**Kick-off: hand-cranked slip roll for the bench vise**

Model makers, jewellers, school workshops and small repair shops want to roll sheet into arcs, tubes and shallow cones, and wire into rings. They have a vise but no floor space for a machine on a stand. We will build them a small three-roll slip roll that is clamped in the vise for the job and goes back on the shelf afterwards.

What it must do:

- Take sheet 300 mm wide, the width our customers buy: mild steel or brass up to 1 mm, soft copper or aluminium up to 2.5 mm.
- Take round wire of 1, 2, 3, 4 and 5 mm.
- Roll full-width sheet to an inside radius of 40 mm, in several passes if need be.
- Let a closed tube come off without tools.
- Need no more than 100 N of hand force at the crank on the heaviest job.

What it must fit:

- A vise with jaws 100 mm wide or more, 45 mm of free depth between them, and jaw tops at least 100 mm above the bench. The user's knuckles must clear the bench.
- A shelf 550 mm long.
- One person's lift: no more than 12.5 kg.

Safety and surroundings:

- Fingers must be kept out of the drive. The opening where the sheet enters may stay open, since it stops when the hand stops.
- It lives in dry but unheated workshops, and gets a wipe of oil and a few drops in the bearings. Expect short jobs at about 30 turns a minute.

We plan 2,000 a year. It sells in the lower middle of the market, so cost weighs heavily, but a machine that bows or slips will come back to us. Processes and suppliers are open.

The designer's answer:

**Which job sets the loads**

I compare the two thickest sheets. Steel of 1 mm, 300 wide, yielding at 250 MPa, needs a plastic moment of 300 × 1²/4 × 250 = 19 N m. Soft copper of 2.5 mm, taken at 100 MPa once it is straining, needs 300 × 2.5²/4 × 100 = 47 N m. Copper governs. On a lever of about 23 mm from the nip it pushes the bending roll with some 2,000 N. I estimate 5,400 N on the lower roll, 7,000 N on the top roll and 14 N m at the crank. These are to be tested.

**Layout**

A pyramid, with one roll over two, is simple, but leaves a flat at both ends of the sheet of about half the spacing of the lower rolls. With 30 mm rolls that is over 15 mm at each side of a tube's seam. I choose the initial-pinch layout: two rolls grip the sheet and a third, idle one rises behind them. The sheet can be turned round to bend its other end.

Mass and bow settle the roll diameter. At 30 mm the top roll sees 3,500 × (168 − 75) = 326 N m, or 123 MPa, and bows nearly 0.5 mm. At 25 mm the bow doubles. At 35 mm the three rolls gain 1.9 kg, which breaks the weight limit. So 30 mm it is, in C45, turned and ground between centres. The pinch rolls are 320 long and the rear one 316.

The rear roll moves in slots that lean 25° toward the top roll, on a line 31 mm from the lower roll's axis, so it passes that roll with 1 mm to spare. From the flat pass it rises 17 mm. With the rear axis y behind and z above the lower one, the sheet's outside radius is (y² + z²)/2z − 15. A rise of 10 gives 39 mm and the full rise about 16. An upright slot of the same height and clearance would stop at about 24, with less left for springback. Two screws raise the ends separately, and the roll can tilt 2.5° for cones.

Five grooves near the crank end take the wires. Each pair is 0.2 mm shallower than its wire, so the wire is gripped. They leave 273 mm of plain roll. Wider sheet crosses them, and soft metal may show lines there.

**Driving two rolls that move apart**

If only the lower roll were driven, the top one would have to be dragged by the sheet, and soft sheet could slip. I gear them 1:1, but the centres part by the sheet's thickness. Ordinary module 2 teeth at 20° have a contact ratio of only 0.48 at 2.5 mm of opening. I lengthen the addendum to 2.85 and lower the pressure angle to 14.5°. The ratio is then 1.63 at 1 mm and 1.02 at 2.5 mm: just enough, with no margin for thicker sheet. A hob would undercut such teeth below about 45, and I have 15. Pressed and sintered gears avoid this, and 4,000 a year can carry a die. They are hardened, with the bore ground. The top gear passes half the torque: 7 N m on a base radius of 14.5 mm is 480 N.

**Getting the tube off**

A hinged yoke with a latch would free one end of the top roll, but it adds pieces in the load path. Instead each plate has an L-shaped slot. The user backs off the pinch screws, opens a flap over the gears, lifts the roll 15.5 mm and swings its right end forward. The left bush then rests in the level mouth of its slot while the tube slides off. The roll can also come right out.

The slot makes the plate a hook. Half the top load, 3,500 N, acts 9.6 mm from the root of an arm 10 high and 15 thick: 33.6 N m on 250 mm³ is 134 MPa. That is too close for grey iron, so the plates are 15 mm S235, laser cut, then milled, bored and tapped. The rolling force closes inside each plate.

**Bearings and screws**

The top bushes slide and carry a screw tip, so they are phosphor bronze, 19 over the flats in slots of 19.2. The right one is longer and hides the washer and screw that keep it on the roll. The rear journals run in bronze blocks. The lower bushes never move, so I buy PTFE-lined flanged ones, 15 × 17 × 12, at about 17 MPa.

One thumbscrew serves all four places: M8, turned from free-cutting steel, with a 5.5 mm dog point that sees 3,500/23.8 = 147 MPa.

**Beam, table, guard and crank**

The beam holds the plates square and takes the hand force to the vise. Milled from solid steel it would start as a 10 kg block. Sand-cast grey iron needs only its ends machined. The bar is solid, 40 × 20, and sees about 8 MPa of bending beside the tongue before the fillet's notch effect. The tongue is 90 long, 36.5 deep and 14 thick. Two M8 screws hold each plate, and two dowels keep the bores in line.

The feed table is one folded angle. While the sheet bends, its tail levers down on the front edge, with an estimated 600 N. Hence 2.66 mm of S355. The guard and its flap are 0.91 mm DC01, laser cut, curled and folded. Sheet parts, plates and thumbscrews are zinc plated.

The crank is sand-cast iron, keyed to the 15 mm shaft, with a moulded phenolic grip on a 42CrMo4 spindle. Its throw is limited by the bench. At 127 mm the grip sweeps to 127 + 9 − 68.5 = 67.5 mm below the jaw tops, leaving 32.5 for knuckles. A throw of 140 would leave under 20.

**Order of assembly**

Dowels go into the beam and lower bushes into the plates. The left plate goes on with its lower screw, then a rear block, the lower roll, the rear roll and the second block, and the right plate closes the frame. The rear screws and the lower gear with its key and clip follow. The top roll is built up aside with gear and bushes, and enters from the front. Then come the guard, the left plate's upper screw, the flap with its pin, the pinch screws, table, crank and grip. The flap's leg can't pass the top gear from the left, so the flap is hung from the front once the guard is on.

**Check against the brief**

- Sheet 300 wide: met, the shortest roll is 316.
- Thicknesses: the pinch opens far enough and the static stresses stay below yield. But the 96 MPa at the top roll's shoulder reverses at every turn, so fatigue with the relief's notch must be worked out. The gears' contact ratio falls to 1 at 2.54 of opening, so sheet tolerance and bearing play must be reckoned in. The loads are estimates, so to be tested. Full-width copper will come out barrelled, as the top roll bows nearly 0.5 up and the lower one 0.36 down. That stays open until a crown for the rolls is worked out.
- Wire of 1 to 5: met, one groove each.
- Radius 40: the geometry reaches it with 7 mm of rise left; springback is to be tested.
- Cones: the rear roll tilts 2.5°; the result is to be tested.
- Tube off without tools: met. The roll has no pivot, so the user carries about 20 N.
- Hand force of 100 N: met by the sums with twelve passes on full-width copper, but only for forward ones; the return passes are still to be reckoned. Four would take 14/0.127 = 110 N, and return passes may ask more. Steel of 1 mm should need about half. Journal friction takes 7,000 × 0.1 × 0.0075 + 5,400 × 0.06 × 0.0075 = 7.7 N m. Journals of 12 mm would save a fifth of that, but double the stress at the top roll's shoulder from 96 to 191 MPa. I keep 15. Instead the instructions ask for twelve passes on such copper: bending its middle to a radius of 41 then takes 47 × 0.015/0.041/12 = 1.4 N m in each, not 4.3. That leaves 11.1/0.127 = 87 N, to be tested along with the return passes. The parts are still sized for the 14 N m of four.
- Vise: met in width and depth, and the grip clears the bench by 32.5. Whether a large hand's knuckles clear it is to be tried; if not, the throw must shrink.
- Length: met, 476.
- Mass: met, about 11.2 kg (rolls and bushes 5.6, beam 2.6, plates 1.8, the rest 1.2). The solid beam costs some of it.
- Fingers out of the drive: met by the gaps while rolling, but not with the left pinch screw right up or the flap open. The box covers the gears with the flap shut. From the roll side, though, the left slot's mouth is 20 high and the gear lies 19 mm behind the plate's inner face, so through an open mouth a finger would reach the teeth. A leg folded from the flap closes this mouth and swings away with it. It stands inside the plate's thickness, clear of the roll, and 1 mm in front of the bush. Its lower corner, 26.9 under the hinge and 14.4 behind it, swings on a radius of 30.5; the ledge lies 31.9 under the hinge, so 1.4 is left. The gaps that remain are 5 over the ledge and under 8 beside the pinch screw. With that screw right up, as for release, a hole of nearly 11 is left over the roll and a thin finger could enter, so the instructions forbid cranking then or with the flap open. A ban keeps no finger out: the hole still needs a cover, and the open flap must lock the crank. To be tested with a finger probe.
- Workshop air: paint and zinc cover the frame; the bare rolls depend on the oily wipe. Top bushes and rear blocks have oil holes. At 30 turns a minute the lined lower bushes see 17 × 0.024 = 0.4 MPa m/s, under the usual 1.8.
- Cost: not costed; the pieces must be priced at 2,000 a year before release.

design.py (build123d, millimetres) builds the pieces and their assembly, and ends with product, the parts list, where each made piece names the folder of its shop programs. Its other words: bodies: what moves as one, the first standing still; joins: how the copies of a body hold; joints: a tree, each at 0 in the pose drawn; after: joints that move first; holds_by: the pair that keeps a setting, or hand, or load; stops: copies that meet at the end of a range; couples: gears, screws, belts and cables; followers: pushed along until they touch; order: each copy with the way it comes from, and how far; show: about six seconds of the product at work; stands: false if it is held, hung or bolted down; mounted: what a wall, door or bench holds; comes_out: pulls right out; yearly: how many are made in a year; spec: the ratings, loads, sizes and flows of such a product; turn: leaves its place by turning; tools: tool points with their payload. Part 1 of 2:

FILE: design.py
"""Hand slip roll, 320 mm, held in a bench vise."""

from math import acos, atan2, cos, degrees, hypot, radians, sin, tan

from build123d import *


# Heights and depths are counted from the lower roll's axis. Plates and round pieces are built
# with z along the rolls, x toward the rear and y up.

# Threads: ISO metric coarse
PITCH = {5: 0.8, 6: 1, 8: 1.25}
TAP_DRILL = {5: 4.2, 6: 5, 8: 6.8}
CLEARANCE_HOLE = {5: 5.5, 8: 9}
DRILL_POINT = 118
EDGE = 0.5  # chamfer on turned ends
SHEET_CORNER_R = 1.5
DRAFT = 1.5  # sand castings

# Rolls
ROLL_D = 30
ROLL_L = 320
END_GAP = 0.75  # between shoulder and plate: room for the top roll to swing and the rear roll to tilt
RUNNING_PLAY = 0.05  # off the journals, which tilt in their bushes as the rolls bow
JOURNAL_D = 15
STEEL_SHEET, SOFT_SHEET = 1, 2.5  # the thickest that it rolls: steel or brass, and aluminium or copper
WIRES = (5, 4, 3, 2, 1)
GROOVE_WIDTHS = [wire + 1 for wire in WIRES]
TOP_GROOVE_DEPTHS = (3, 2.5, 2, 1.5, 0.6)  # half round, but for the finest, which at that depth would swallow its wire
WIRE_GRIP = 0.2  # each wire holds the rolls so far apart, so that the pinch screws bear on it
LOWER_GROOVE_DEPTHS = [wire - WIRE_GRIP - depth for wire, depth in zip(WIRES, TOP_GROOVE_DEPTHS)]
GROOVE_LAND = 4
GROOVE_MARGIN = 11  # from the right shoulder to the first groove
CENTRE_HOLE_D, CENTRE_ANGLE = 4, 60  # for turning and grinding between centres
RELIEF_W, RELIEF_DEPTH = 1.3, 0.2  # grinding relief at each shoulder

# Side plates
PLATE_T = 15
PLATE_TOP, PLATE_BOTTOM = 65, -70
PLATE_FRONT, PLATE_REAR = -26, 54
FOOT_DEPTH = 50
PLATE_CORNER_R = 1
PLATE_NOOK_R = 4
SPAN = ROLL_L + 2 * END_GAP
PLATE_X = (SPAN + PLATE_T) / 2
OUTER_X = SPAN / 2 + PLATE_T
FOOT_REAR = PLATE_FRONT + FOOT_DEPTH

# Lower bushes: wrapped and flanged, ISO 3547, PTFE-lined
LOWER_BUSH_D, LOWER_BUSH_L = 17, 12
BUSH_FLANGE_D, BUSH_FLANGE_T, BUSH_BEND_R = 23, 1, 0.5  # the flange stops the bush and takes the roll's shoulder
BUSH_PRESS, BUSH_BORE_OVER = 0.05, 0.08  # as sold; pressed into an H7 seat, the bore closes to 0.03 over its size
SPOT_FACE_D, SPOT_FACE_DEPTH, SEAT_LEAD = BUSH_FLANGE_D + 1, 0.5, 1

# Top bushes: flats on both flanks slide in the slot and keep a third flat under the pinch screw
BUSH_D = 20
BUSH_FLATS = 19
TOP_BUSH_L = 18  # the left one, between roll and gear
TOP_BUSH_PROUD = 11  # the long right one, beyond its plate
BUSH_FLOAT = 0.25  # toward the roll's shoulder, and toward the end washer
LONG_BUSH_START = ROLL_L / 2 + BUSH_FLOAT  # it covers the whole journal, so that its screw bears on the middle of the bore
LONG_BUSH_L = OUTER_X + TOP_BUSH_PROUD - LONG_BUSH_START
LONG_BUSH_LAND = 2 * (PLATE_X - LONG_BUSH_START)
LONG_BUSH_FLATS_L = LONG_BUSH_LAND + 1
BUSH_RECESS_D, BUSH_RECESS_EDGE = 17.6, 0.2  # round the end washer and its screw
BUSH_OIL_HOLE_D, BUSH_OIL_ANGLE = 2.5, 45  # behind the pinch screw, where bush and slot form a trough
END_SCREW_M, END_SCREW_L = 6, 12  # ISO 4762
END_WASHER_D, END_WASHER_BORE, END_WASHER_T = 17, 6.4, 3  # DIN 7349
END_TAP_DEPTH, END_DRILL_DEPTH, END_CENTRE_D = 11, 14, 8  # the top roll's right centre hole is tapped for it

# The L-shaped slot through which the top roll leaves
PLATE_ARM = 10  # over the slot, tapped for the pinch screw
TOP_SLOT_MOUTH, TOP_SLOT_R = 20, 6
TOP_SLOT_W = BUSH_FLATS + 0.2
TOP_SLOT_SINK = 0.5  # the top roll lies on the lower roll, clear of the slot's floor
TOP_SLOT_LEAD_R = 1  # leaves the bush a straight flank over the thickest sheet
PINCH_TIP = ROLL_D + BUSH_FLATS / 2
LIFT = PLATE_TOP - PLATE_ARM - PINCH_TIP
RELEASE = 50  # forward, until the gear is outside the guard

# Rear roll, in slots that lean toward the top roll
SLOT_LEAN = 25
SLOT_OFFSET = ROLL_D + 1  # of the slot's middle from the lower roll's axis
SLOT_W, SLOT_CORNER_R = 16, 4.2
REAR_RISE, REAR_DROP = 17, 1  # from the flat pass
REAR_SET = 14
REAR_JOURNAL_D = 12
SLOPE_BELOW = 30.5  # the plate's tapped, sloping edge, under the rear roll
BLOCK_W, BLOCK_FOOT, BLOCK_CORNER_R = SLOT_W - 0.1, 10, 4.5
BLOCK_FLANGE_T, BLOCK_LIP = 2, 1.5
BLOCK_L = PLATE_T - 0.5
OIL_HOLE_D, OIL_HOLE_Z = 3, BLOCK_L / 2
SLOT_FLOOR = SLOPE_BELOW - BLOCK_FOOT - REAR_DROP  # under the slot, tapped for the radius screw
REAR_Y = SLOT_OFFSET / cos(radians(SLOT_LEAN))
REAR_ROLL_L = ROLL_L - 2 * BLOCK_FLANGE_T
BLOCK_X = (ROLL_L + END_GAP) / 2

# Thumbscrews
THUMB_M, THUMB_L = 8, 43
KNOB_D, KNOB_H, KNOB_CHAMFER = 24, 6.5, 0.8
KNURL_TEETH, KNURL_ANGLE, KNURL_DEPTH = 48, 30, 0.3  # diamond knurl on the rim
COLLAR_D, COLLAR_H = 15, 3.5
DOG_D, DOG_L = 5.5, 2.5

# Beam
BEAM_Z = -48.5
BEAM_Y = PLATE_FRONT + FOOT_DEPTH / 2
BEAM_H = 40
BEAM_DEPTH = 20  # solid, since it takes the crank's twist to the tongue
FLANGE_H, FLANGE_T, FLANGE_RAMP = 51, 16.5, 5.5
BEAM_EDGE_R, FLANGE_EDGE_R, RAMP_R = 3, 1.5, 6
TONGUE_L, TONGUE_H, TONGUE_R = 90, 36.5, 4
TONGUE_T = 14
CAST_FILLET = 3

# Frame screws, ISO 4762
FRAME_M = 8
FRAME_SCREW_L = 25
FRAME_SCREW_Z, FRAME_SCREW_PITCH = -47, 30
FRAME_TAP_DEPTH, FRAME_DRILL_DEPTH = 12, 14  # the holes end inside the beam's flanges
FRAME_SCREWS = [(BEAM_Y + s * FRAME_SCREW_PITCH / 2, FRAME_SCREW_Z + s * FRAME_SCREW_PITCH / 2) for s in (-1, 1)]

# Dowels, ISO 2338, on the other diagonal: they keep the two plates' bushes and slots in line
DOWEL_D, DOWEL_L, DOWEL_SUNK = 5, 16, 10  # sunk in the beam
DOWEL_PRESS, DOWEL_PLAY = 0.01, 0.03  # lightly tight in the brittle beam, and shut in by the plates' blind holes
DOWEL_SLOT = 0.4  # a plate's lower hole is so much longer toward the upper one, for the error in their distance
DOWEL_DRILL_D, DOWEL_LEAD = 4.8, 0.3
DOWEL_REAM_DEPTH, DOWEL_DRILL_DEPTH = 7, 8  # in the plates
DOWELS = [(2 * BEAM_Y - y, z) for y, z in FRAME_SCREWS]

# Pan screws, ISO 7045, and the washer, ISO 7089
PAN_M, PAN_L = 5, 10
PAN_TAP_DEPTH, PAN_DRILL_DEPTH = 10.5, 12.5
GUARD_TAP_DEPTH, GUARD_DRILL_DEPTH = 12, 14.5  # the front one runs through the plate's arm
WASHER_T = 1

# Gears: keyed hub 12, key DIN 6885 A, clip DIN 6799
# Their centres part by the sheet's thickness. Long teeth at a low pressure angle keep the contact ratio over 1 up to SOFT_SHEET
MODULE, TEETH, PRESSURE_ANGLE, BACKLASH = 2, 15, 14.5, 0.1  # the backlash comes off each gear
ADDENDUM, DEDENDUM = 2.85, 3.2
GEAR_D = MODULE * TEETH + 2 * ADDENDUM
GEAR_W, GEAR_BORE = 18, 12
GEAR_KEY, GEAR_KEY_L = 4, 14
KEYSEAT_DEPTH = {4: 2.5, 5: 3.0}
KEYWAY_DEPTH = {4: 1.8, 5: 2.3}
SEAT_PLAY = 0.02
CLIP_GROOVE_D, CLIP_GROOVE_W, CLIP_T, CLIP_LAND = 9, 1.15, 1.1, 2.5
GEAR_GAP = 4  # from the left plate
GEAR_FLOAT = 0.2  # between gear and clip
GEAR_X = -OUTER_X - GEAR_GAP  # the shoulder that the gear sits against
GEAR_KEY_X = GEAR_X - GEAR_W / 2
CLIP_X = GEAR_X - GEAR_W - GEAR_FLOAT

# Crank: keyed hub 15, key DIN 6885 A, set screw ISO 4026
THROW = 127
HUB_D, HUB_L, HUB_GAP = 32, 29, 5
ARM_T, ARM_END_D, ARM_EDGE_R = 12.5, 18, 2
ARM_ROOT_W = 28
PANEL_DEPTH, PANEL_RIM, PANEL_R, PANEL_DRAFT = 1.5, 4.5, 3, 45  # sunk in the arm's outer face
CRANK_KEY, CRANK_KEY_L = 5, 20
SET_SCREW_M, SET_SCREW_L = 5, 6
CRANK_X = OUTER_X + HUB_GAP + HUB_L  # outer face of hub and arm
CRANK_KEY_X = CRANK_X - HUB_L / 2

# Ends of the rolls: (diameter, where it ends) of each ground step; keyseats: (shaft, key, length, middle)
GEARED_END = [(JOURNAL_D - RUNNING_PLAY, -GEAR_X), (GEAR_BORE - SEAT_PLAY, CLIP_GROOVE_W + CLIP_LAND - CLIP_X)]
CRANK_END = [(JOURNAL_D - RUNNING_PLAY, CRANK_X)]
FREE_END = [(JOURNAL_D - RUNNING_PLAY, LONG_BUSH_START + LONG_BUSH_LAND + BUSH_FLOAT)]
REAR_END = [(REAR_JOURNAL_D - RUNNING_PLAY, ROLL_L / 2 + BLOCK_L)]
GEAR_KEYSEAT = (GEAR_BORE, GEAR_KEY, GEAR_KEY_L, GEAR_KEY_X)
CRANK_KEYSEAT = (JOURNAL_D, CRANK_KEY, CRANK_KEY_L, CRANK_KEY_X)

# Grip and spindle
GRIP_L, GRIP_CONE_L = 48.5, 28.5
GRIP_NECK_D, GRIP_BELLY_D, GRIP_END_R = 14, 17.2, 2
GRIP_D, GRIP_RIBS, GRIP_RIB_D = 18, 32, 1.2
GRIP_DRAFT = 0.6
GRIP_BORE, GRIP_BEARING_L, GRIP_RECESS_D, GRIP_PLAY = 8, 40, 11, 0.3
SPINDLE_M = 8
SPINDLE_THREAD_L, SPINDLE_D, SPINDLE_EDGE = 12, GRIP_BORE - 0.2, 0.2
SPINDLE_RELIEF_D, SPINDLE_RELIEF_W = 6.4, 2
SPINDLE_NECK_L, SPINDLE_FLATS = 3.5, 7  # the flats are drawn level, but lie at any angle once it is screwed home
SPINDLE_COLLAR_D, SPINDLE_COLLAR_L = 10, 1
GRIP_GAP = SPINDLE_NECK_L + SPINDLE_COLLAR_L
SPINDLE_L = GRIP_GAP + GRIP_BEARING_L + GRIP_PLAY

# Feed table
TABLE_L, TABLE_LEG = 347, 26
TABLE_T = 2.66  # 12 gauge: the sheet's tail bears down on the shelf's edge while it is bent
TABLE_BEND_R = 4
TABLE_SHELF = 25
TABLE_TOP, TABLE_SCREW_Z = 10.5, -4

# Gear guard and flap; x is counted from the left plate's outer face
GUARD_T = 0.91  # 20 gauge
GUARD_BEND_R, GUARD_SEAM = 1, 0.3
GUARD_W, GUARD_FLOOR, GUARD_LAP, GUARD_TAB = 37, -24.5, 13.5, 22
GUARD_ROOF = PLATE_TOP + GUARD_T
GUARD_SCREWS_Y = (-15, 15)
WINDOW_W, WINDOW_SILL = 30, 25
HINGE_X, HINGE_L, HINGE_PIN_D = -14, 26, 2
FLAP_KNUCKLE_L, KNUCKLE_GAP, KNUCKLE_CURL = 12.5, 0.25, 290
FLAP_KNUCKLE_R = HINGE_PIN_D / 2 + 0.1
HINGE_NOTCH_L, HINGE_NOTCH = HINGE_L + 2, 3
HINGE_Y, HINGE_Z = PLATE_FRONT + FLAP_KNUCKLE_R, GUARD_ROOF + HINGE_PIN_D / 2
FLAP_W, FLAP_H = 48, 45.5
FLAP_LIP_R, FLAP_LIP_CURL = 2.5, 150
LEG_TOP_GAP, LEG_FOOT_GAP, LEG_BUSH_GAP = 1, 5, 1  # in the left slot's mouth; the leg's foot dips toward the ledge as it swings out

AXIS_Z = THROW + GRIP_D / 2  # the hanging grip is the lowest point


def polar(radius, angle):
    return radius * cos(radians(angle)), radius * sin(radians(angle))


def half_section(points, rounds=()):
    """Half the section of a turned piece, through (radius, z); rounds lists (corner, radius)."""
    with BuildSketch(Plane.XZ) as section:
        with BuildLine():
            Polyline(points, close=True)
        make_face()
        for corner, radius in rounds:
            fillet(section.vertices().sort_by_distance((*corner, 0))[0], radius)
    return section.sketch


def folded_section(plane, start, heading, moves, thickness):
    """Section of folded sheet along its middle: a move is a length, or (angle to the left, inside radius)."""
    here = Vector(start)
    with BuildSketch(plane) as section:
        with BuildLine():
            half = Vector(polar(thickness / 2, heading + 90))
            Line(here - half, here + half)
            for move in moves:
                if isinstance(move, tuple):
                    angle, radius = move
                    outward = heading + (-90 if angle > 0 else 90)
                    centre = here - Vector(polar(radius + thickness / 2, outward))
                    for r in (radius, radius + thickness):
                        ThreePointArc([centre + Vector(polar(r, outward + angle * k / 2)) for k in range(3)])
                    here = centre + Vector(polar(radius + thickness / 2, outward + angle))
                    heading += angle
                    half = Vector(polar(thickness / 2, heading + 90))
                else:
                    step = Vector(polar(move, heading))
                    for side in (here - half, here + half):
                        Line(side, side + step)
                    here += step
            Line(here - half, here + half)
        make_face()
    return section.sketch


def blind_thread(size, tap_depth, drill_depth):
    """The room of a blind tapped hole, from z = 0 down."""
    core = TAP_DRILL[size] / 2
    point = core / tan(radians(DRILL_POINT / 2))
    with BuildPart() as hole:
        revolve(half_section([(0, 0), (size / 2, 0), (size / 2, -tap_depth), (core, -tap_depth),
                              (core, -drill_depth), (0, -drill_depth - point)]), Axis.Z)
    return hole.part


def dowel_hole(ream_d, ream_depth, drill_depth):
    """The room of a blind reamed hole with its lead-in, from z = 0 down"""
    r, core = ream_d / 2, DOWEL_DRILL_D / 2
    point = core / tan(radians(DRILL_POINT / 2))
    with BuildPart() as hole:
        revolve(half_section([(0, 0), (core, 0), (core, -drill_depth), (0, -drill_depth - point)]), Axis.Z)
        revolve(half_section([(0, 0), (r + DOWEL_LEAD, 0), (r, -DOWEL_LEAD), (r, -ream_depth), (0, -ream_depth)]), Axis.Z)
    return hole.part


def keyseat(shaft_d, key, length, z):
    """The floor of a DIN 6885 keyseat on the +x side of a shaft."""
    with BuildSketch(Plane.YZ.offset(shaft_d / 2 - KEYSEAT_DEPTH[key])) as floor:
        with Locations((0, z)):
            SlotOverall(length, key, rotation=90)
    return floor.sketch


def keyed_bore(bore, key):
    """A bore with its DIN 6885 keyway toward +x."""
    with BuildSketch() as section:
        Circle(bore / 2)
        Rectangle(bore / 2 + KEYWAY_DEPTH[key], key, align=(Align.MIN, Align.CENTER))
    return section.sketch


# Frame

def drafted_section(plane, depth, width, corner_r):
    """Across the beam or its tongue, drafted both ways from the upright parting."""
    edge = width / 2 - depth / 2 * tan(radians(DRAFT))
    with BuildSketch(plane) as section:
        Polygon((-depth / 2, -edge), (0, -width / 2), (depth / 2, -edge),
                (depth / 2, edge), (0, width / 2), (-depth / 2, edge), align=None)
        fillet([v for v in section.vertices() if abs(v.X) > 1], corner_r)
    return section.sketch


def flange_section(x):
    return drafted_section(Plane.YZ.offset(x), FOOT_DEPTH, FLANGE_H, FLANGE_EDGE_R)


def bar_section(x):
    return drafted_section(Plane.YZ.offset(x), BEAM_DEPTH, BEAM_H, BEAM_EDGE_R)


def beam_body():
    end, flange = SPAN / 2, SPAN / 2 - FLANGE_T
    bar = flange - FLANGE_RAMP
    with BuildPart() as beam:
        # Bar, swelling to a flange at each end
        loft([bar_section(x) if abs(x) == bar else flange_section(x) for x in (-end, -flange, -bar, bar, flange, end)], ruled=True)
        fillet([e for e in beam.edges() if abs(abs(e.center().X) - bar) < 0.01], RAMP_R)
        # Tongue for the vise
        extrude(drafted_section(Plane.YX, TONGUE_T, TONGUE_L, TONGUE_R), BEAM_H / 2 + TONGUE_H, dir=(0, 0, -1))
        fillet([e for e in beam.edges(Select.NEW) if e.center().Z > -BEAM_H / 2 - 1], TONGUE_R)
        # Draft on the tongue's underside
        for side in (-1, 1):
            split(bisect_by=Plane((0, 0, -BEAM_H / 2 - TONGUE_H), z_dir=(0, *polar(1, 90 + side * DRAFT))))
    return beam.part


def beam_mouths(places):
    """Where holes at these places of the plates enter the beam's two ends."""
    return [Plane((s * SPAN / 2, y - BEAM_Y, z - BEAM_Z), z_dir=(s, 0, 0)) for s in (-1, 1) for y, z in places]


def make_beam():
    with BuildPart() as beam:
        add(beam_body())
        with Locations(beam_mouths(FRAME_SCREWS)):
            add(blind_thread(FRAME_M, FRAME_TAP_DEPTH, FRAME_DRILL_DEPTH), mode=Mode.SUBTRACT)
        with Locations(beam_mouths(DOWELS)):
            add(dowel_hole(DOWEL_D - DOWEL_PRESS, DOWEL_SUNK, DOWEL_SUNK), mode=Mode.SUBTRACT)
    return beam.part


def slope_height(depth):
    """Height of a plate's sloping edge, which is square to the rear slot."""
    return (depth - REAR_Y) * tan(radians(SLOT_LEAN)) - SLOPE_BELOW / cos(radians(SLOT_LEAN))


def plate_outline():
    nook = (FOOT_REAR, slope_height(FOOT_REAR))
    with BuildSketch() as outline:
        Polygon((PLATE_FRONT, PLATE_BOTTOM), (FOOT_REAR, PLATE_BOTTOM), nook, (PLATE_REAR, slope_height(PLATE_REAR)),
                (PLATE_REAR, PLATE_TOP), (PLATE_FRONT, PLATE_TOP), align=None)
        fillet(outline.vertices().sort_by_distance((*nook, 0))[1:], PLATE_CORNER_R)
        fillet(outline.vertices().sort_by_distance((*nook, 0))[0], PLATE_NOOK_R)
    return outline.sketch


def top_slot():
    """Upright where the bush works, then level and open to the front."""
    flank, floor, roof = TOP_SLOT_W / 2, ROLL_D - BUSH_D / 2 - TOP_SLOT_SINK, PLATE_TOP - PLATE_ARM
    ledge = roof - TOP_SLOT_MOUTH
    with BuildSketch() as slot:
        Polygon((-RELEASE, ledge), (-flank, ledge), (-flank, floor), (flank, floor), (flank, roof), (-RELEASE, roof), align=None)
        fillet([v for v in slot.vertices() if v.X > 0 or v.Y < ROLL_D], TOP_SLOT_R)
        fillet(slot.vertices().sort_by_distance((-flank, ledge, 0))[0], TOP_SLOT_LEAD_R)
    return slot.sketch


def arch(width, below, above, corner_r):
    """Outline of a rear block or its slot: a flat foot, and a round top centred at above."""
    with BuildSketch() as outline:
        with BuildLine():
            Polyline((-width / 2, above), (-width / 2, -below), (width / 2, -below), (width / 2, above))
            ThreePointArc((width / 2, above), (0, above + width / 2), (-width / 2, above))
        make_face()
        fillet(outline.vertices().group_by(Axis.Y)[0], corner_r)
    return outline.sketch


def rear_slot():
    """The way of a rear block"""
    return Pos(REAR_Y, 0) * Rot(Z=SLOT_LEAN) * arch(SLOT_W, BLOCK_FOOT + REAR_DROP, REAR_RISE, SLOT_CORNER_R)


def dowel_slot():
    """Along the diagonal on which the dowels stand"""
    with BuildSketch() as slot:
        with Locations(DOWELS[0]):
            SlotCenterToCenter(DOWEL_SLOT, DOWEL_D + DOWEL_PLAY, rotation=-45)
    return slot.sketch


def radius_screw_mouth():
    """Where the rear slot's middle line leaves the plate's sloping edge."""
    outward = Vector(polar(1, SLOT_LEAN - 90))
    return Plane(Vector(REAR_Y, 0) + outward * SLOPE_BELOW, z_dir=outward)


def side_plate(guard_screws):
    """Its inner face looks toward +z."""
    downward = (Align.CENTER, Align.CENTER, Align.MAX)
    with BuildPart() as plate:
        with BuildSketch():
            add(plate_outline())
            add(top_slot(), mode=Mode.SUBTRACT)
            Circle(LOWER_BUSH_D / 2, mode=Mode.SUBTRACT)  # H7 seat of the lower bush
            add(rear_slot(), mode=Mode.SUBTRACT)
            with Locations(FRAME_SCREWS):
                Circle(CLEARANCE_HOLE[FRAME_M] / 2, mode=Mode.SUBTRACT)
        extrude(amount=PLATE_T / 2, both=True)
        # Spot face and lead-in for the lower bush's flange
        with Locations((0, 0, PLATE_T / 2)):
            Cylinder(SPOT_FACE_D / 2, SPOT_FACE_DEPTH, align=downward, mode=Mode.SUBTRACT)
        for end, size in ((0, EDGE), (-1, SEAT_LEAD)):
            seat = plate.edges().filter_by(GeomType.CIRCLE).filter_by(lambda e: abs(e.radius - LOWER_BUSH_D / 2) < 0.01)
            chamfer(seat.sort_by(Axis.Z)[end], size)
        # A short slot and a round hole for the dowels
        for place, d in zip(DOWELS, (DOWEL_D, DOWEL_D + DOWEL_PLAY)):
            with Locations((*place, PLATE_T / 2)):
                add(dowel_hole(d, DOWEL_REAM_DEPTH, DOWEL_DRILL_DEPTH), mode=Mode.SUBTRACT)
        extrude(Pos(Z=PLATE_T / 2) * dowel_slot(), -DOWEL_REAM_DEPTH, mode=Mode.SUBTRACT)
        # Threads of the two thumbscrews
        with Locations(Plane((0, PLATE_TOP, 0), z_dir=(0, 1, 0))):
            Cylinder(THUMB_M / 2, PLATE_TOP - PINCH_TIP, align=downward, mode=Mode.SUBTRACT)
        with Locations(radius_screw_mouth()):
            Cylinder(THUMB_M / 2, SLOPE_BELOW, align=downward, mode=Mode.SUBTRACT)
        # Threads of the table and guard screws
        with Locations(Plane((PLATE_FRONT, TABLE_SCREW_Z, 0), z_dir=(-1, 0, 0))):
            add(blind_thread(PAN_M, PAN_TAP_DEPTH, PAN_DRILL_DEPTH), mode=Mode.SUBTRACT)
        for y in guard_screws:
            with Locations(Plane((y, PLATE_TOP, 0), z_dir=(0, 1, 0))):
                add(blind_thread(PAN_M, GUARD_TAP_DEPTH, GUARD_DRILL_DEPTH), mode=Mode.SUBTRACT)
    return plate.part


def make_left_plate():
    return side_plate(GUARD_SCREWS_Y)


def make_right_plate():
    return mirror(side_plate(()), Plane.XY)


def make_table():
    """Its origin is on the plates' front edges, level with the shelf's top."""
    outer_r = TABLE_BEND_R + TABLE_T
    with BuildPart() as table:
        extrude(folded_section(Plane.YZ, (-TABLE_T / 2, -TABLE_LEG), 90,
                               [TABLE_LEG - outer_r, (90, TABLE_BEND_R), TABLE_SHELF - outer_r], TABLE_T), TABLE_L / 2, both=True)
        fillet(table.edges().filter_by(Axis.Z).group_by(Axis.Y)[0], SHEET_CORNER_R)
        with BuildSketch(Plane.XZ):
            with Locations([(s * PLATE_X, TABLE_SCREW_Z - TABLE_TOP) for s in (-1, 1)]):
                Circle(CLEARANCE_HOLE[PAN_M] / 2)
        extrude(amount=TABLE_T, mode=Mode.SUBTRACT)
    return table.part


# Rolls and bearings

def wire_grooves(depths):
    """(z, depth, radius of the arc) of each groove."""
    return [(ROLL_L / 2 - GROOVE_MARGIN - sum(GROOVE_WIDTHS[:k]) - k * GROOVE_LAND - width / 2, depth, depth / 2 + width ** 2 / 8 / depth)
            for k, (width, depth) in enumerate(zip(GROOVE_WIDTHS, depths))]


def end_profile(shoulder, steps):
    """From the roll's body outward: each shoulder with its chamfer and relief, then the tip with its centre hole."""
    points, r = [], ROLL_D / 2
    for d, end in steps:
        points += [(r, shoulder - EDGE), (r - EDGE, shoulder), (d / 2 - RELIEF_DEPTH, shoulder),
                   (d / 2 - RELIEF_DEPTH, shoulder + RELIEF_W), (d / 2, shoulder + RELIEF_W)]
        r, shoulder = d / 2, end
    return [*points, (r, shoulder - EDGE), (r - EDGE, shoulder), (CENTRE_HOLE_D / 2, shoulder),
            (0, shoulder - CENTRE_HOLE_D / 2 / tan(radians(CENTRE_ANGLE / 2)))]


def roll(length, left_end, right_end, grooves=(), keyseats=()):
    """A roll about its middle."""
    with BuildPart() as body:
        revolve(half_section([(r, -z) for r, z in reversed(end_profile(length / 2, left_end))] + end_profile(length / 2, right_end)), Axis.Z)
        for z, depth, radius in grooves:
            with Locations((0, 0, z)):
                Torus(ROLL_D / 2 - depth + radius, radius, mode=Mode.SUBTRACT)
        for shaft_d, key, key_l, z in keyseats:
            extrude(keyseat(shaft_d, key, key_l, z), key, mode=Mode.SUBTRACT)
        if left_end is GEARED_END:
            # Groove of the gear's clip
            with BuildSketch(Plane.XY.offset(CLIP_X)):
                Circle(GEAR_BORE / 2)
                Circle(CLIP_GROOVE_D / 2, mode=Mode.SUBTRACT)
            extrude(amount=-CLIP_GROOVE_W, mode=Mode.SUBTRACT)
        if right_end is FREE_END:
            # Tapped centre hole for the end screw
            with Locations((0, 0, right_end[-1][1])):
                add(blind_thread(END_SCREW_M, END_TAP_DEPTH, END_DRILL_DEPTH), mode=Mode.SUBTRACT)
                Cone(0, END_CENTRE_D / 2, END_CENTRE_D / 2 / tan(radians(CENTRE_ANGLE / 2)),
                     align=(Align.CENTER, Align.CENTER, Align.MAX), mode=Mode.SUBTRACT)
    return body.part


def make_lower_roll():
    return roll(ROLL_L, GEARED_END, CRANK_END, wire_grooves(LOWER_GROOVE_DEPTHS), [GEAR_KEYSEAT, CRANK_KEYSEAT])


def make_top_roll():
    return roll(ROLL_L, GEARED_END, FREE_END, wire_grooves(TOP_GROOVE_DEPTHS), [GEAR_KEYSEAT])


def make_rear_roll():
    """The plain, idle bending roll"""
    return roll(REAR_ROLL_L, REAR_END, REAR_END)


def bush_bore(length, land):
    """(radius, z) along a top bush's bore from its right end; what the journal doesn't bear on is recessed."""
    r, recess, end = JOURNAL_D / 2, BUSH_RECESS_D / 2, length / 2
    if land == length:
        return [(r + EDGE, end), (r, end - EDGE)]
    return [(recess + BUSH_RECESS_EDGE, end), (recess, end - BUSH_RECESS_EDGE), (recess, land - end), (r, land - end)]


def bush_oil_mouth(length, land):
    """Where the oil hole enters a top bush, in the middle of its land."""
    return Plane((*polar(BUSH_D / 2, BUSH_OIL_ANGLE), (land - length) / 2), z_dir=polar(1, BUSH_OIL_ANGLE))


def flatted_bush(length, land, flats_l):
    """A top bush about its middle; land and flats begin at its left end."""
    r, outside, end = JOURNAL_D / 2, BUSH_D / 2, length / 2
    with BuildPart() as bush:
        revolve(half_section([*bush_bore(length, land), (r, EDGE - end), (r + EDGE, -end), (outside - EDGE, -end),
                              (outside, EDGE - end), (outside, end - EDGE), (outside - EDGE, end)]), Axis.Z)
        # Flats on both flanks and on top
        with BuildSketch(Plane.XY.offset(-end)):
            with PolarLocations(BUSH_FLATS / 2, 3, angular_range=270):
                Rectangle(BUSH_D - BUSH_FLATS, BUSH_D / 2, align=(Align.MIN, Align.CENTER))
        extrude(amount=flats_l, mode=Mode.SUBTRACT)
        # Oil hole
        with Locations(bush_oil_mouth(length, land)):
            Hole(BUSH_OIL_HOLE_D / 2, outside)
    return bush.part


def make_top_bush():
    return flatted_bush(TOP_BUSH_L, TOP_BUSH_L, TOP_BUSH_L)


def make_long_top_bush():
    return flatted_bush(LONG_BUSH_L, LONG_BUSH_LAND, LONG_BUSH_FLATS_L)


def make_lower_bush():
    """As sold; its origin is on the flange's back, which is pressed home on the plate's spot face"""
    bore, outside, end = (JOURNAL_D + BUSH_BORE_OVER) / 2, (LOWER_BUSH_D + BUSH_PRESS) / 2, LOWER_BUSH_L - BUSH_FLANGE_T
    mouth, neck = (bore, -BUSH_FLANGE_T), (outside, 0)
    with BuildPart() as bush:
        revolve(half_section([mouth, (BUSH_FLANGE_D / 2, -BUSH_FLANGE_T), (BUSH_FLANGE_D / 2, 0), neck, (outside, end - EDGE),
                              (outside - EDGE / 2, end), (bore, end)], [(neck, BUSH_BEND_R), (mouth, BUSH_BEND_R + BUSH_FLANGE_T)]), Axis.Z)
    return bush.part


def block_outline(lip=0):
    return arch(BLOCK_W + 2 * lip, BLOCK_FOOT + lip, 0, BLOCK_CORNER_R + lip)


def make_rear_block():
    """Slides in the rear slot on the thumbscrew's tip; its flange lies between roll and plate"""
    with BuildPart() as block:
        extrude(block_outline(), BLOCK_L)
        extrude(block_outline(BLOCK_LIP), -BLOCK_FLANGE_T)
        Hole(REAR_JOURNAL_D / 2)
        chamfer(block.edges(Select.LAST).filter_by(GeomType.CIRCLE).sort_by(Axis.Z)[0], EDGE)
        # Oil hole in the crown, reached through the slot when the roll is lowered
        with BuildSketch(Plane.XZ):
            with Locations((0, OIL_HOLE_Z)):
                Circle(OIL_HOLE_D / 2)
        extrude(amount=-BLOCK_W, mode=Mode.SUBTRACT)
    return block.part


def knurl_groove(hand):
    """One vee of the diamond knurl, leaning to the right or left, with its mouth on x = 0."""
    with BuildPart() as groove:
        with BuildSketch(Plane.XY.rotated((hand * KNURL_ANGLE, 0, 0))):
            Polygon((-KNURL_DEPTH, 0), (KNURL_DEPTH, -2 * KNURL_DEPTH), (KNURL_DEPTH, 2 * KNURL_DEPTH), align=None)
        extrude(amount=KNOB_H / 2 / cos(radians(KNURL_ANGLE)), both=True)
    return groove.part


def make_thumbscrew():
    """Its origin is the middle of the dog point's face."""
    knob = THUMB_L + COLLAR_H
    lead = (THUMB_M - DOG_D) / 2
    with BuildPart() as screw:
        revolve(half_section([(0, 0), (DOG_D / 2, 0), (DOG_D / 2, DOG_L), (THUMB_M / 2, DOG_L + lead), (THUMB_M / 2, THUMB_L),
                              (COLLAR_D / 2, THUMB_L), (COLLAR_D / 2, knob), (KNOB_D / 2, knob),
                              (KNOB_D / 2, knob + KNOB_H), (0, knob + KNOB_H)]), Axis.Z)
        chamfer(screw.edges().filter_by(GeomType.CIRCLE).group_by(SortBy.RADIUS)[-1], KNOB_CHAMFER)
        for groove in (knurl_groove(1), knurl_groove(-1)):
            with Locations((0, 0, knob + KNOB_H / 2)), PolarLocations(KNOB_D / 2, KNURL_TEETH):
                add(groove, mode=Mode.SUBTRACT)
    return screw.part


# Drive

def tooth_half_angle(radius):
    """Degrees from a tooth's middle to its involute flank."""
    pitch_r, pressure = MODULE * TEETH / 2, radians(PRESSURE_ANGLE)
    here = acos(min(1, pitch_r * cos(pressure) / radius))
    return 90 / TEETH + degrees(tan(pressure) - pressure - tan(here) + here - BACKLASH / 2 / pitch_r)


def gear_outline():
    """Involute flanks; below the base circle each gap runs straight down to a full-round root, which clears the mate's long tips."""
    pitch_r, tip_r = MODULE * TEETH / 2, GEAR_D / 2
    root_r, base_r = pitch_r - DEDENDUM, pitch_r * cos(radians(PRESSURE_ANGLE))
    radii = [base_r + (tip_r - base_r) * (k / 6) ** 2 for k in range(7)]
    foot, crest, step = tooth_half_angle(base_r), tooth_half_angle(tip_r), 360 / TEETH
    shoulder, half_gap = polar(base_r, step / 2 - foot)
    with BuildSketch() as outline:
        with BuildLine():
            for middle in (k * step for k in range(TEETH)):
                for side in (-1, 1):
                    Spline([polar(r, middle + side * tooth_half_angle(r)) for r in radii])
                CenterArc((0, 0), tip_r, middle - crest, 2 * crest)
                feet = [Vector(polar(base_r, middle + angle)) for angle in (foot, step - foot)]
                down = Vector(polar(root_r + half_gap - shoulder, middle + step / 2))
                for start in feet:
                    Line(start, start + down)
                ThreePointArc(feet[0] + down, polar(root_r, middle + step / 2), feet[1] + down)
        make_face()
    return outline.sketch


def make_gear():
    """Pressed and sintered, since a hob would undercut these long teeth"""
    with BuildPart() as gear:
        extrude(gear_outline(), GEAR_W / 2, both=True)
        extrude(keyed_bore(GEAR_BORE, GEAR_KEY), GEAR_W / 2, both=True, mode=Mode.SUBTRACT)
    return gear.part


def crank_casting():
    """Its origin is on the outer face, in the bore; the arm hangs toward -y."""
    flare = degrees(acos((ARM_ROOT_W - ARM_END_D) / 2 / THROW))
    root = [Vector(polar(ARM_ROOT_W / 2, -90 + s * flare)) for s in (-1, 1)]
    end = [Vector(0, -THROW) + Vector(polar(ARM_END_D / 2, -90 + s * flare)) for s in (-1, 0, 1)]
    with BuildPart() as crank:
        # Tapered arm
        with BuildSketch() as arm:
            with BuildLine():
                Polyline(end[2], root[1], root[0], end[0])
                ThreePointArc(end)
            make_face()
        extrude(amount=-ARM_T)
        draft(crank.faces().filter_by(Plane.XY, reverse=True), Plane.XY, -DRAFT)
        fillet(crank.edges().group_by(Axis.Z)[0].sort_by(Axis.Y)[:-1], ARM_EDGE_R)
        # Hub, blended into the arm
        Cone(HUB_D / 2 - HUB_L * tan(radians(DRAFT)), HUB_D / 2, HUB_L, align=(Align.CENTER, Align.CENTER, Align.MAX))
        fillet([e for e in crank.edges(Select.NEW) if e.center().Z < -1], CAST_FILLET)
        fillet(crank.edges().group_by(Axis.Z)[-1] + crank.edges().group_by(Axis.Z)[0], ARM_EDGE_R)
        # Sunk panel between the hub and the spindle's boss
        with BuildSketch() as panel:
            offset(arm.sketch, -PANEL_RIM)
            Circle(HUB_D / 2, mode=Mode.SUBTRACT)
            with Locations((0, -THROW)):
                Circle(ARM_END_D / 2, mode=Mode.SUBTRACT)
            fillet(panel.vertices(), PANEL_R)
        extrude(amount=-PANEL_DEPTH, taper=PANEL_DRAFT, mode=Mode.SUBTRACT)
    return crank.part


def make_crank():
    with BuildPart() as crank:
        add(crank_casting())
        Hole(JOURNAL_D / 2)
        chamfer(crank.edges(Select.LAST).filter_by(GeomType.CIRCLE).sort_by(Axis.Z)[0], EDGE)
        extrude(keyed_bore(JOURNAL_D, CRANK_KEY), -HUB_L, mode=Mode.SUBTRACT)
        # Thread of the set screw, over the key
        with BuildSketch(Plane.YZ.offset(JOURNAL_D / 2 + KEYWAY_DEPTH[CRANK_KEY])):
            with Locations((0, -HUB_L / 2)):
                Circle(SET_SCREW_M / 2)
        extrude(amount=HUB_D, mode=Mode.SUBTRACT)
        with Locations((0, -THROW)):
            Hole(SPINDLE_M / 2)
    return crank.part


def make_grip_spindle():
    """Its origin is the shoulder that seats on the crank's arm."""
    thread, relief, collar, journal = (d / 2 for d in (SPINDLE_M, SPINDLE_RELIEF_D, SPINDLE_COLLAR_D, SPINDLE_D))
    with BuildPart() as spindle:
        revolve(half_section([(0, -SPINDLE_THREAD_L), (relief, -SPINDLE_THREAD_L), (thread, thread - relief - SPINDLE_THREAD_L),
                              (thread, -SPINDLE_RELIEF_W), (relief, -SPINDLE_RELIEF_W), (relief, 0),
                              (collar, 0), (collar, GRIP_GAP), (journal, GRIP_GAP),
                              (journal, SPINDLE_L - SPINDLE_EDGE), (journal - SPINDLE_EDGE, SPINDLE_L), (0, SPINDLE_L)]), Axis.Z)
        # Spanner flats
        with BuildSketch():
            with GridLocations(0, SPINDLE_FLATS + SPINDLE_COLLAR_D, 1, 2):
                Rectangle(SPINDLE_COLLAR_D, SPINDLE_COLLAR_D)
        extrude(amount=SPINDLE_NECK_L, mode=Mode.SUBTRACT)
        with Locations((0, 0, SPINDLE_L)):
            add(blind_thread(PAN_M, PAN_TAP_DEPTH, PAN_DRILL_DEPTH), mode=Mode.SUBTRACT)
    return spindle.part


def make_grip():
    """Its origin is the small end; the mould parts where the ribs begin."""
    slope = tan(radians(GRIP_DRAFT))
    bore, recess = GRIP_BORE / 2, GRIP_RECESS_D / 2
    rim = (GRIP_BELLY_D / 2 - (GRIP_L - GRIP_CONE_L) * slope, GRIP_L)
    rib_l = GRIP_L - GRIP_CONE_L - GRIP_END_R
    with BuildPart() as grip:
        revolve(half_section([(bore, EDGE), (bore + EDGE, 0), (GRIP_NECK_D / 2, 0), (GRIP_BELLY_D / 2, GRIP_CONE_L), rim,
                              (recess + (GRIP_L - GRIP_BEARING_L) * slope, GRIP_L), (recess, GRIP_BEARING_L),
                              (bore, GRIP_BEARING_L)], [(rim, GRIP_END_R)]), Axis.Z)
        with Locations((0, 0, GRIP_CONE_L)), PolarLocations((GRIP_D - GRIP_RIB_D) / 2, GRIP_RIBS):
            Cone(GRIP_RIB_D / 2, GRIP_RIB_D / 2 - rib_l * slope, rib_l, rotation=(0, 0, 180), align=(Align.CENTER, Align.CENTER, Align.MIN))
    return grip.part


# Gear guard

def make_guard():
    """One blank: an end wall with roof, floor, front and back folded toward the plate, on whose outer face its origin lies."""
    outer_r = GUARD_BEND_R + GUARD_T
    flat = outer_r - GUARD_W
    front, rear, low, high = PLATE_FRONT + outer_r, FOOT_REAR - outer_r, GUARD_FLOOR + outer_r, GUARD_ROOF - outer_r
    side_low, side_high = GUARD_FLOOR + GUARD_T + GUARD_SEAM, PLATE_TOP - GUARD_SEAM
    knuckle_l = (HINGE_L - FLAP_KNUCKLE_L) / 2 - KNUCKLE_GAP
    left, right = (90, GUARD_BEND_R), (-90, GUARD_BEND_R)
    with BuildPart() as guard:
        # Roof, end wall, floor and the tab that lies under the frame screw
        extrude(folded_section(Plane.XZ.offset(-rear), (flat, GUARD_ROOF - GUARD_T / 2), 180,
                               [left, high - low, left, GUARD_W - 2 * outer_r, right, GUARD_TAB - GUARD_BEND_R], GUARD_T),
                rear - front, dir=(0, -1, 0))
        with Locations((flat, PLATE_FRONT, PLATE_TOP)):
            Box(GUARD_LAP - flat, FOOT_DEPTH, GUARD_T, align=Align.MIN)
        with Locations((flat, PLATE_FRONT, GUARD_FLOOR)):
            Box(GUARD_W - 2 * outer_r, FOOT_DEPTH, GUARD_T, align=Align.MIN)
        fillet(guard.edges().filter_by(Axis.Z).group_by(Axis.X)[-1] + guard.edges().filter_by(Axis.X).group_by(Axis.Z)[0], SHEET_CORNER_R)
        # Front and back
        extrude(folded_section(Plane.XY.offset(low), (flat, FOOT_REAR - GUARD_T / 2), 180, [left, rear - front, left], GUARD_T),
                high - low, dir=(0, 0, 1))
        with Locations((flat, PLATE_FRONT, side_low), (flat, FOOT_REAR - GUARD_T, side_low)):
            Box(-flat, GUARD_T, side_high - side_low, align=Align.MIN)
        # Window for the top gear
        with Locations((-WINDOW_W, PLATE_FRONT, WINDOW_SILL)):
            Box(WINDOW_W, GUARD_T, side_high - WINDOW_SILL, align=Align.MIN, mode=Mode.SUBTRACT)
        # Two knuckles, curled up out of a notch in the roof
        with Locations((HINGE_X, HINGE_Y, PLATE_TOP)):
            Box(HINGE_NOTCH_L, 2 * HINGE_NOTCH, GUARD_T, align=(Align.CENTER, Align.CENTER, Align.MIN), mode=Mode.SUBTRACT)
        for side in (-1, 1):
            extrude(folded_section(Plane.YZ.offset(HINGE_X + side * (HINGE_L - knuckle_l) / 2),
                                   (HINGE_Y + HINGE_NOTCH, GUARD_ROOF - GUARD_T / 2), 180,
                                   [HINGE_NOTCH, (-KNUCKLE_CURL, HINGE_PIN_D / 2)], GUARD_T), knuckle_l / 2, both=True)
        # Screw holes in roof and tab
        with BuildSketch(Plane.XY.offset(PLATE_TOP)):
            with Locations((PLATE_T / 2, 0)):
                Circle(CLEARANCE_HOLE[THUMB_M] / 2)
            with Locations([(PLATE_T / 2, y) for y in GUARD_SCREWS_Y]):
                Circle(CLEARANCE_HOLE[PAN_M] / 2)
        extrude(amount=GUARD_T, mode=Mode.SUBTRACT)
        with BuildSketch(Plane.YZ):
            with Locations(FRAME_SCREWS[1]):
                Circle(CLEARANCE_HOLE[FRAME_M] / 2)
        extrude(amount=-GUARD_T, mode=Mode.SUBTRACT)
    return guard.part


def make_flap():
    """Its origin is the middle of the hinge."""
    middle, top = -FLAP_KNUCKLE_R - GUARD_T / 2, GUARD_ROOF - HINGE_Z
    outer_r, side = GUARD_BEND_R + GUARD_T, GUARD_LAP - HINGE_X
    foot = PLATE_TOP - PLATE_ARM - TOP_SLOT_MOUTH + LEG_FOOT_GAP - HINGE_Z
    leg_h = TOP_SLOT_MOUTH - LEG_TOP_GAP - LEG_FOOT_GAP
    leg_l = -BUSH_FLATS / 2 - LEG_BUSH_GAP - HINGE_Y + FLAP_KNUCKLE_R - GUARD_BEND_R
    with BuildPart() as flap:
        # Leaf with a finger lip
        extrude(folded_section(Plane.YZ.offset(GUARD_LAP - HINGE_X), (middle, top), -90,
                               [FLAP_H - FLAP_LIP_R - GUARD_T, (-FLAP_LIP_CURL, FLAP_LIP_R)], GUARD_T), FLAP_W, dir=(-1, 0, 0))
        # Leg, folded back into the mouth of the left plate's slot, to keep fingers from the gears
        with Locations((side, middle, foot - GUARD_SEAM)):
            Box(outer_r, 2 * GUARD_T, leg_h + 2 * GUARD_SEAM, align=(Align.MAX, Align.CENTER, Align.MIN), mode=Mode.SUBTRACT)
        extrude(folded_section(Plane.XY.offset(foot), (side - outer_r, middle), 0, [(90, GUARD_BEND_R), leg_l], GUARD_T),
                leg_h, dir=(0, 0, 1))
        fillet(flap.edges().filter_by(Axis.X).group_by(Axis.Y)[-1], SHEET_CORNER_R)
        # Knuckle, curled back out of a notch
        Box(HINGE_NOTCH_L, 2 * HINGE_NOTCH, 2 * HINGE_NOTCH, mode=Mode.SUBTRACT)
        extrude(folded_section(Plane.YZ, (middle, -HINGE_NOTCH), 90, [HINGE_NOTCH, (-KNUCKLE_CURL, FLAP_KNUCKLE_R)], GUARD_T),
                FLAP_KNUCKLE_L / 2, both=True)
    return flap.part


def flap_swing():
    """Degrees that the flap opens, past upright, until it leans on the rim of the left thumbscrew."""
    back, up = -KNOB_D / 2 - HINGE_Y, PINCH_TIP + THUMB_L + COLLAR_H + KNOB_H - KNOB_CHAMFER - HINGE_Z
    return round(90 + degrees(atan2(back, up) + acos((FLAP_KNUCKLE_R + GUARD_T) / hypot(back, up))), 1)


# Standard parts

def shank_profile(size, length):
    return [(0, -length), (size / 2 - 0.6, -length), (size / 2, 0.6 - length), (size / 2, 0)]


def hex_socket(z, across_flats):
    with BuildSketch(Plane.XY.offset(z)) as socket:
        RegularPolygon(across_flats / 2, 6, major_radius=False)
    return socket.sketch


def cap_screw(size, length, head_d, key):
    """ISO 4762"""
    crown = (head_d / 2, size)
    with BuildPart() as screw:
        revolve(half_section([*shank_profile(size, length), (head_d / 2, 0), crown, (0, size)], [(crown, 0.15 * size)]), Axis.Z)
        extrude(hex_socket(size, key), -0.55 * size, mode=Mode.SUBTRACT)
    return screw.part


def make_frame_screw():
    return cap_screw(FRAME_M, FRAME_SCREW_L, head_d=13, key=6)


def make_end_screw():
    """Clamps the end washer to the top roll's tip"""
    return cap_screw(END_SCREW_M, END_SCREW_L, head_d=10, key=5)


def make_pan_screw():
    """ISO 7045, cross recess H2"""
    head_d, head_h, rim_h, crown_d = 9.5, 3.7, 1.5, 5
    recess_d, recess_w, recess_depth = 4.9, 1.1, 2.4
    with BuildPart() as screw:
        with BuildSketch(Plane.XZ):
            with BuildLine():
                Polyline((crown_d / 2, head_h), (0, head_h), *shank_profile(PAN_M, PAN_L), (head_d / 2, 0), (head_d / 2, rim_h))
                RadiusArc((head_d / 2, rim_h), (crown_d / 2, head_h), -3)
            make_face()
        revolve(axis=Axis.Z)
        with BuildSketch(Plane.XZ, Plane.YZ):
            Polygon((-recess_w, head_h - recess_depth), (recess_w, head_h - recess_depth),
                    (recess_d / 2, head_h), (-recess_d / 2, head_h), align=None)
        extrude(amount=recess_w / 2, both=True, mode=Mode.SUBTRACT)
    return screw.part


def make_set_screw():
    """ISO 4026"""
    key, socket_depth = 2.5, 2.3
    with BuildPart() as screw:
        revolve(half_section([*shank_profile(SET_SCREW_M, SET_SCREW_L), (0, 0)]), Axis.Z)
        extrude(hex_socket(0, key), -socket_depth, mode=Mode.SUBTRACT)
    return screw.part


def plain_washer(outside, bore, thickness):
    with BuildPart() as washer:
        with BuildSketch():
            Circle(outside / 2)
            Circle(bore / 2, mode=Mode.SUBTRACT)
        extrude(amount=thickness)
    return washer.part


def make_grip_washer():
    """ISO 7089"""
    return plain_washer(outside=10, bore=5.3, thickness=WASHER_T)


def make_end_washer():
    """DIN 7349, keeps the long top bush on its journal"""
    return plain_washer(END_WASHER_D, END_WASHER_BORE, END_WASHER_T)


def make_gear_clip():
    """DIN 6799"""
    outside, mouth = 18.5, 7.6
    with BuildPart() as clip:
        with BuildSketch():
            Circle(outside / 2)
            Circle(CLIP_GROOVE_D / 2, mode=Mode.SUBTRACT)
            Rectangle(outside, mouth, align=(Align.MIN, Align.CENTER), mode=Mode.SUBTRACT)
        extrude(amount=CLIP_T)
    return clip.part


def parallel_key(size, length):
    """DIN 6885 A, standing on x = 0"""
    with BuildPart() as key:
        with BuildSketch(Plane.YZ):
            SlotOverall(length, size, rotation=90)
        extrude(amount=size)
    return key.part


def make_gear_key():
    return parallel_key(GEAR_KEY, GEAR_KEY_L)


def make_crank_key():
    return parallel_key(CRANK_KEY, CRANK_KEY_L)


def parallel_pin(d, length):
    """ISO 2338"""
    with BuildPart() as pin:
        Cylinder(d / 2, length, align=(Align.CENTER, Align.CENTER, Align.MIN))
        chamfer(pin.edges().filter_by(GeomType.CIRCLE), d / 10)
    return pin.part


def make_hinge_pin():
    return parallel_pin(HINGE_PIN_D, HINGE_L)


def make_dowel():
    """Locates a side plate on the beam"""
    return parallel_pin(DOWEL_D, DOWEL_L)


# Places

def point(x, y=0, z=0):
    return [x, y, AXIS_Z + z]


def along_rolls(x, y=0, z=0, turn=0):
    """Lays a piece's z along the rolls, turned about them."""
    return Pos(point(x, y, z)) * Plane.YZ.location * Rot(Z=turn)


END_FOR_END = Rot(Y=180)
MESH = 180 / TEETH  # the top gear stands half a pitch on
SLOT_UP = [0, *polar(1, 90 + SLOT_LEAN)]
SLOT_DOWN = [-v for v in SLOT_UP]
REAR_AXIS = (REAR_Y + REAR_SET * SLOT_UP[1], REAR_SET * SLOT_UP[2])
GEAR_KEY_R = GEAR_BORE / 2 - KEYSEAT_DEPTH[GEAR_KEY]
CRANK_KEY_R = JOURNAL_D / 2 - KEYSEAT_DEPTH[CRANK_KEY]
TOP_ROLL_TIP = FREE_END[-1][1]
PINCH_ROLLS = [(0, 0), (ROLL_D, MESH)]
HINGE = point(HINGE_X - OUTER_X, HINGE_Y, HINGE_Z)

# Ways and ranges
LEFT, RIGHT, FRONT, REAR, UP, DOWN = [-1, 0, 0], [1, 0, 0], [0, -1, 0], [0, 1, 0], [0, 0, 1], [0, 0, -1]
TURN_PER_MM = 360 / PITCH[THUMB_M]
BACKED_OFF = {"left pinch screw": LIFT * TURN_PER_MM, "right pinch screw": LIFT * TURN_PER_MM}
FLAP_OPEN = 190

RADIUS_SCREWS = ("left radius screw", "right radius screw")
CONE_TILT = round(degrees(atan2(REAR_SET + REAR_DROP, 2 * OUTER_X - PLATE_T / 2)), 1)  # with one radius screw right out
REAR_LOW = -round(2 * PLATE_X * tan(radians(CONE_TILT)), 1)  # the tilted block stands on the slot's floor
REAR_HIGH = REAR_RISE - REAR_SET
SWING, LEDGE_REST = 7, 17  # the hands swing the lifted top roll so many degrees, and bring its left bush so far forward, onto the ledge
SWING_X, SWING_Y = -PLATE_X - round(LEDGE_REST / sin(radians(SWING))), -12.5  # on an arc about this place its shoulders clear both plates


def thread(male, size, start, end):
    return {"male": male, "d": size, "pitch": PITCH[size], "from": list(start), "to": list(end)}


PLATE_THREADS = [thread(False, THUMB_M, (0, PLATE_TOP, 0), (0, PLATE_TOP - PLATE_ARM, 0)),
                 thread(False, THUMB_M, radius_screw_mouth().origin, radius_screw_mouth().offset(-SLOT_FLOOR).origin)]

if __name__ == "__main__":
    lower_bush, rear_block, thumbscrew = make_lower_bush(), make_rear_block(), make_thumbscrew()
    gear, gear_key, gear_clip = make_gear(), make_gear_key(), make_gear_clip()
    frame_screw, pan_screw, dowel = make_frame_screw(), make_pan_screw(), make_dowel()
    assembly = Compound(children=[
        Pos(point(0, BEAM_Y, BEAM_Z)) * make_beam(),  # Beam-1
        along_rolls(-PLATE_X) * make_left_plate(),  # Left plate-1
        along_rolls(PLATE_X) * make_right_plate(),  # Right plate-1
        *[along_rolls(-OUTER_X - under, y, z) * END_FOR_END * frame_screw for (y, z), under in zip(FRAME_SCREWS, (0, GUARD_T))],  # Frame screw
        *[along_rolls(OUTER_X, y, z) * frame_screw for y, z in FRAME_SCREWS],  # Frame screw
        *[Pos(point(0, BEAM_Y, BEAM_Z)) * mouth.location * Pos(Z=-DOWEL_SUNK) * dowel for mouth in beam_mouths(DOWELS)],  # Dowel
        along_rolls(-SPAN / 2 - SPOT_FACE_DEPTH) * END_FOR_END * lower_bush,  # Lower bush-1
        along_rolls(SPAN / 2 + SPOT_FACE_DEPTH) * lower_bush,  # Lower bush-2
        along_rolls(0) * make_lower_roll(),  # Lower roll-1
        along_rolls(0, 0, ROLL_D, MESH) * make_top_roll(),  # Top roll-1
        along_rolls(-(SPAN + TOP_BUSH_L) / 2, 0, ROLL_D) * make_top_bush(),  # Top bush-1
        along_rolls(LONG_BUSH_START + LONG_BUSH_L / 2, 0, ROLL_D) * make_long_top_bush(),  # Long top bush-1
        along_rolls(TOP_ROLL_TIP, 0, ROLL_D) * make_end_washer(),  # End washer-1
        along_rolls(TOP_ROLL_TIP + END_WASHER_T, 0, ROLL_D) * make_end_screw(),  # End screw-1
        along_rolls(0, *REAR_AXIS) * make_rear_roll(),  # Rear roll-1
        along_rolls(-BLOCK_X, *REAR_AXIS, SLOT_LEAN) * END_FOR_END * rear_block,  # Rear block-1
        along_rolls(BLOCK_X, *REAR_AXIS, SLOT_LEAN) * rear_block,  # Rear block-2
        *[Pos(point(s * PLATE_X, 0, PINCH_TIP)) * thumbscrew for s in (-1, 1)],  # Thumbscrew
        *[Pos(point(s * PLATE_X, *REAR_AXIS)) * Rot(X=SLOT_LEAN) * Pos(Z=-BLOCK_FOOT) * END_FOR_END * thumbscrew for s in (-1, 1)],  # Thumbscrew
        *[along_rolls(GEAR_KEY_X, 0, z, turn) * gear for z, turn in PINCH_ROLLS],  # Gear
        *[along_rolls(GEAR_KEY_X, 0, z, turn) * Pos(X=GEAR_KEY_R) * gear_key for z, turn in PINCH_ROLLS],  # Gear key
        *[along_rolls(CLIP_X - CLIP_T, 0, z, turn) * gear_clip for z, turn in PINCH_ROLLS],  # Gear clip
        along_rolls(CRANK_X) * make_crank(),  # Crank-1
        along_rolls(CRANK_KEY_X, CRANK_KEY_R) * make_crank_key(),  # Crank key-1
        Pos(point(CRANK_KEY_X, CRANK_KEY_R + CRANK_KEY + SET_SCREW_L)) * Rot(X=-90) * make_set_screw(),  # Set screw-1
        along_rolls(CRANK_X, 0, -THROW) * make_grip_spindle(),  # Grip spindle-1
        along_rolls(CRANK_X + GRIP_GAP + GRIP_PLAY / 2, 0, -THROW) * make_grip(),  # Grip-1
        along_rolls(CRANK_X + SPINDLE_L, 0, -THROW) * make_grip_washer(),  # Grip washer-1
        Pos(point(0, PLATE_FRONT, TABLE_TOP)) * make_table(),  # Table-1
        Pos(point(-OUTER_X)) * make_guard(),  # Guard-1
        Pos(HINGE) * make_flap(),  # Flap-1
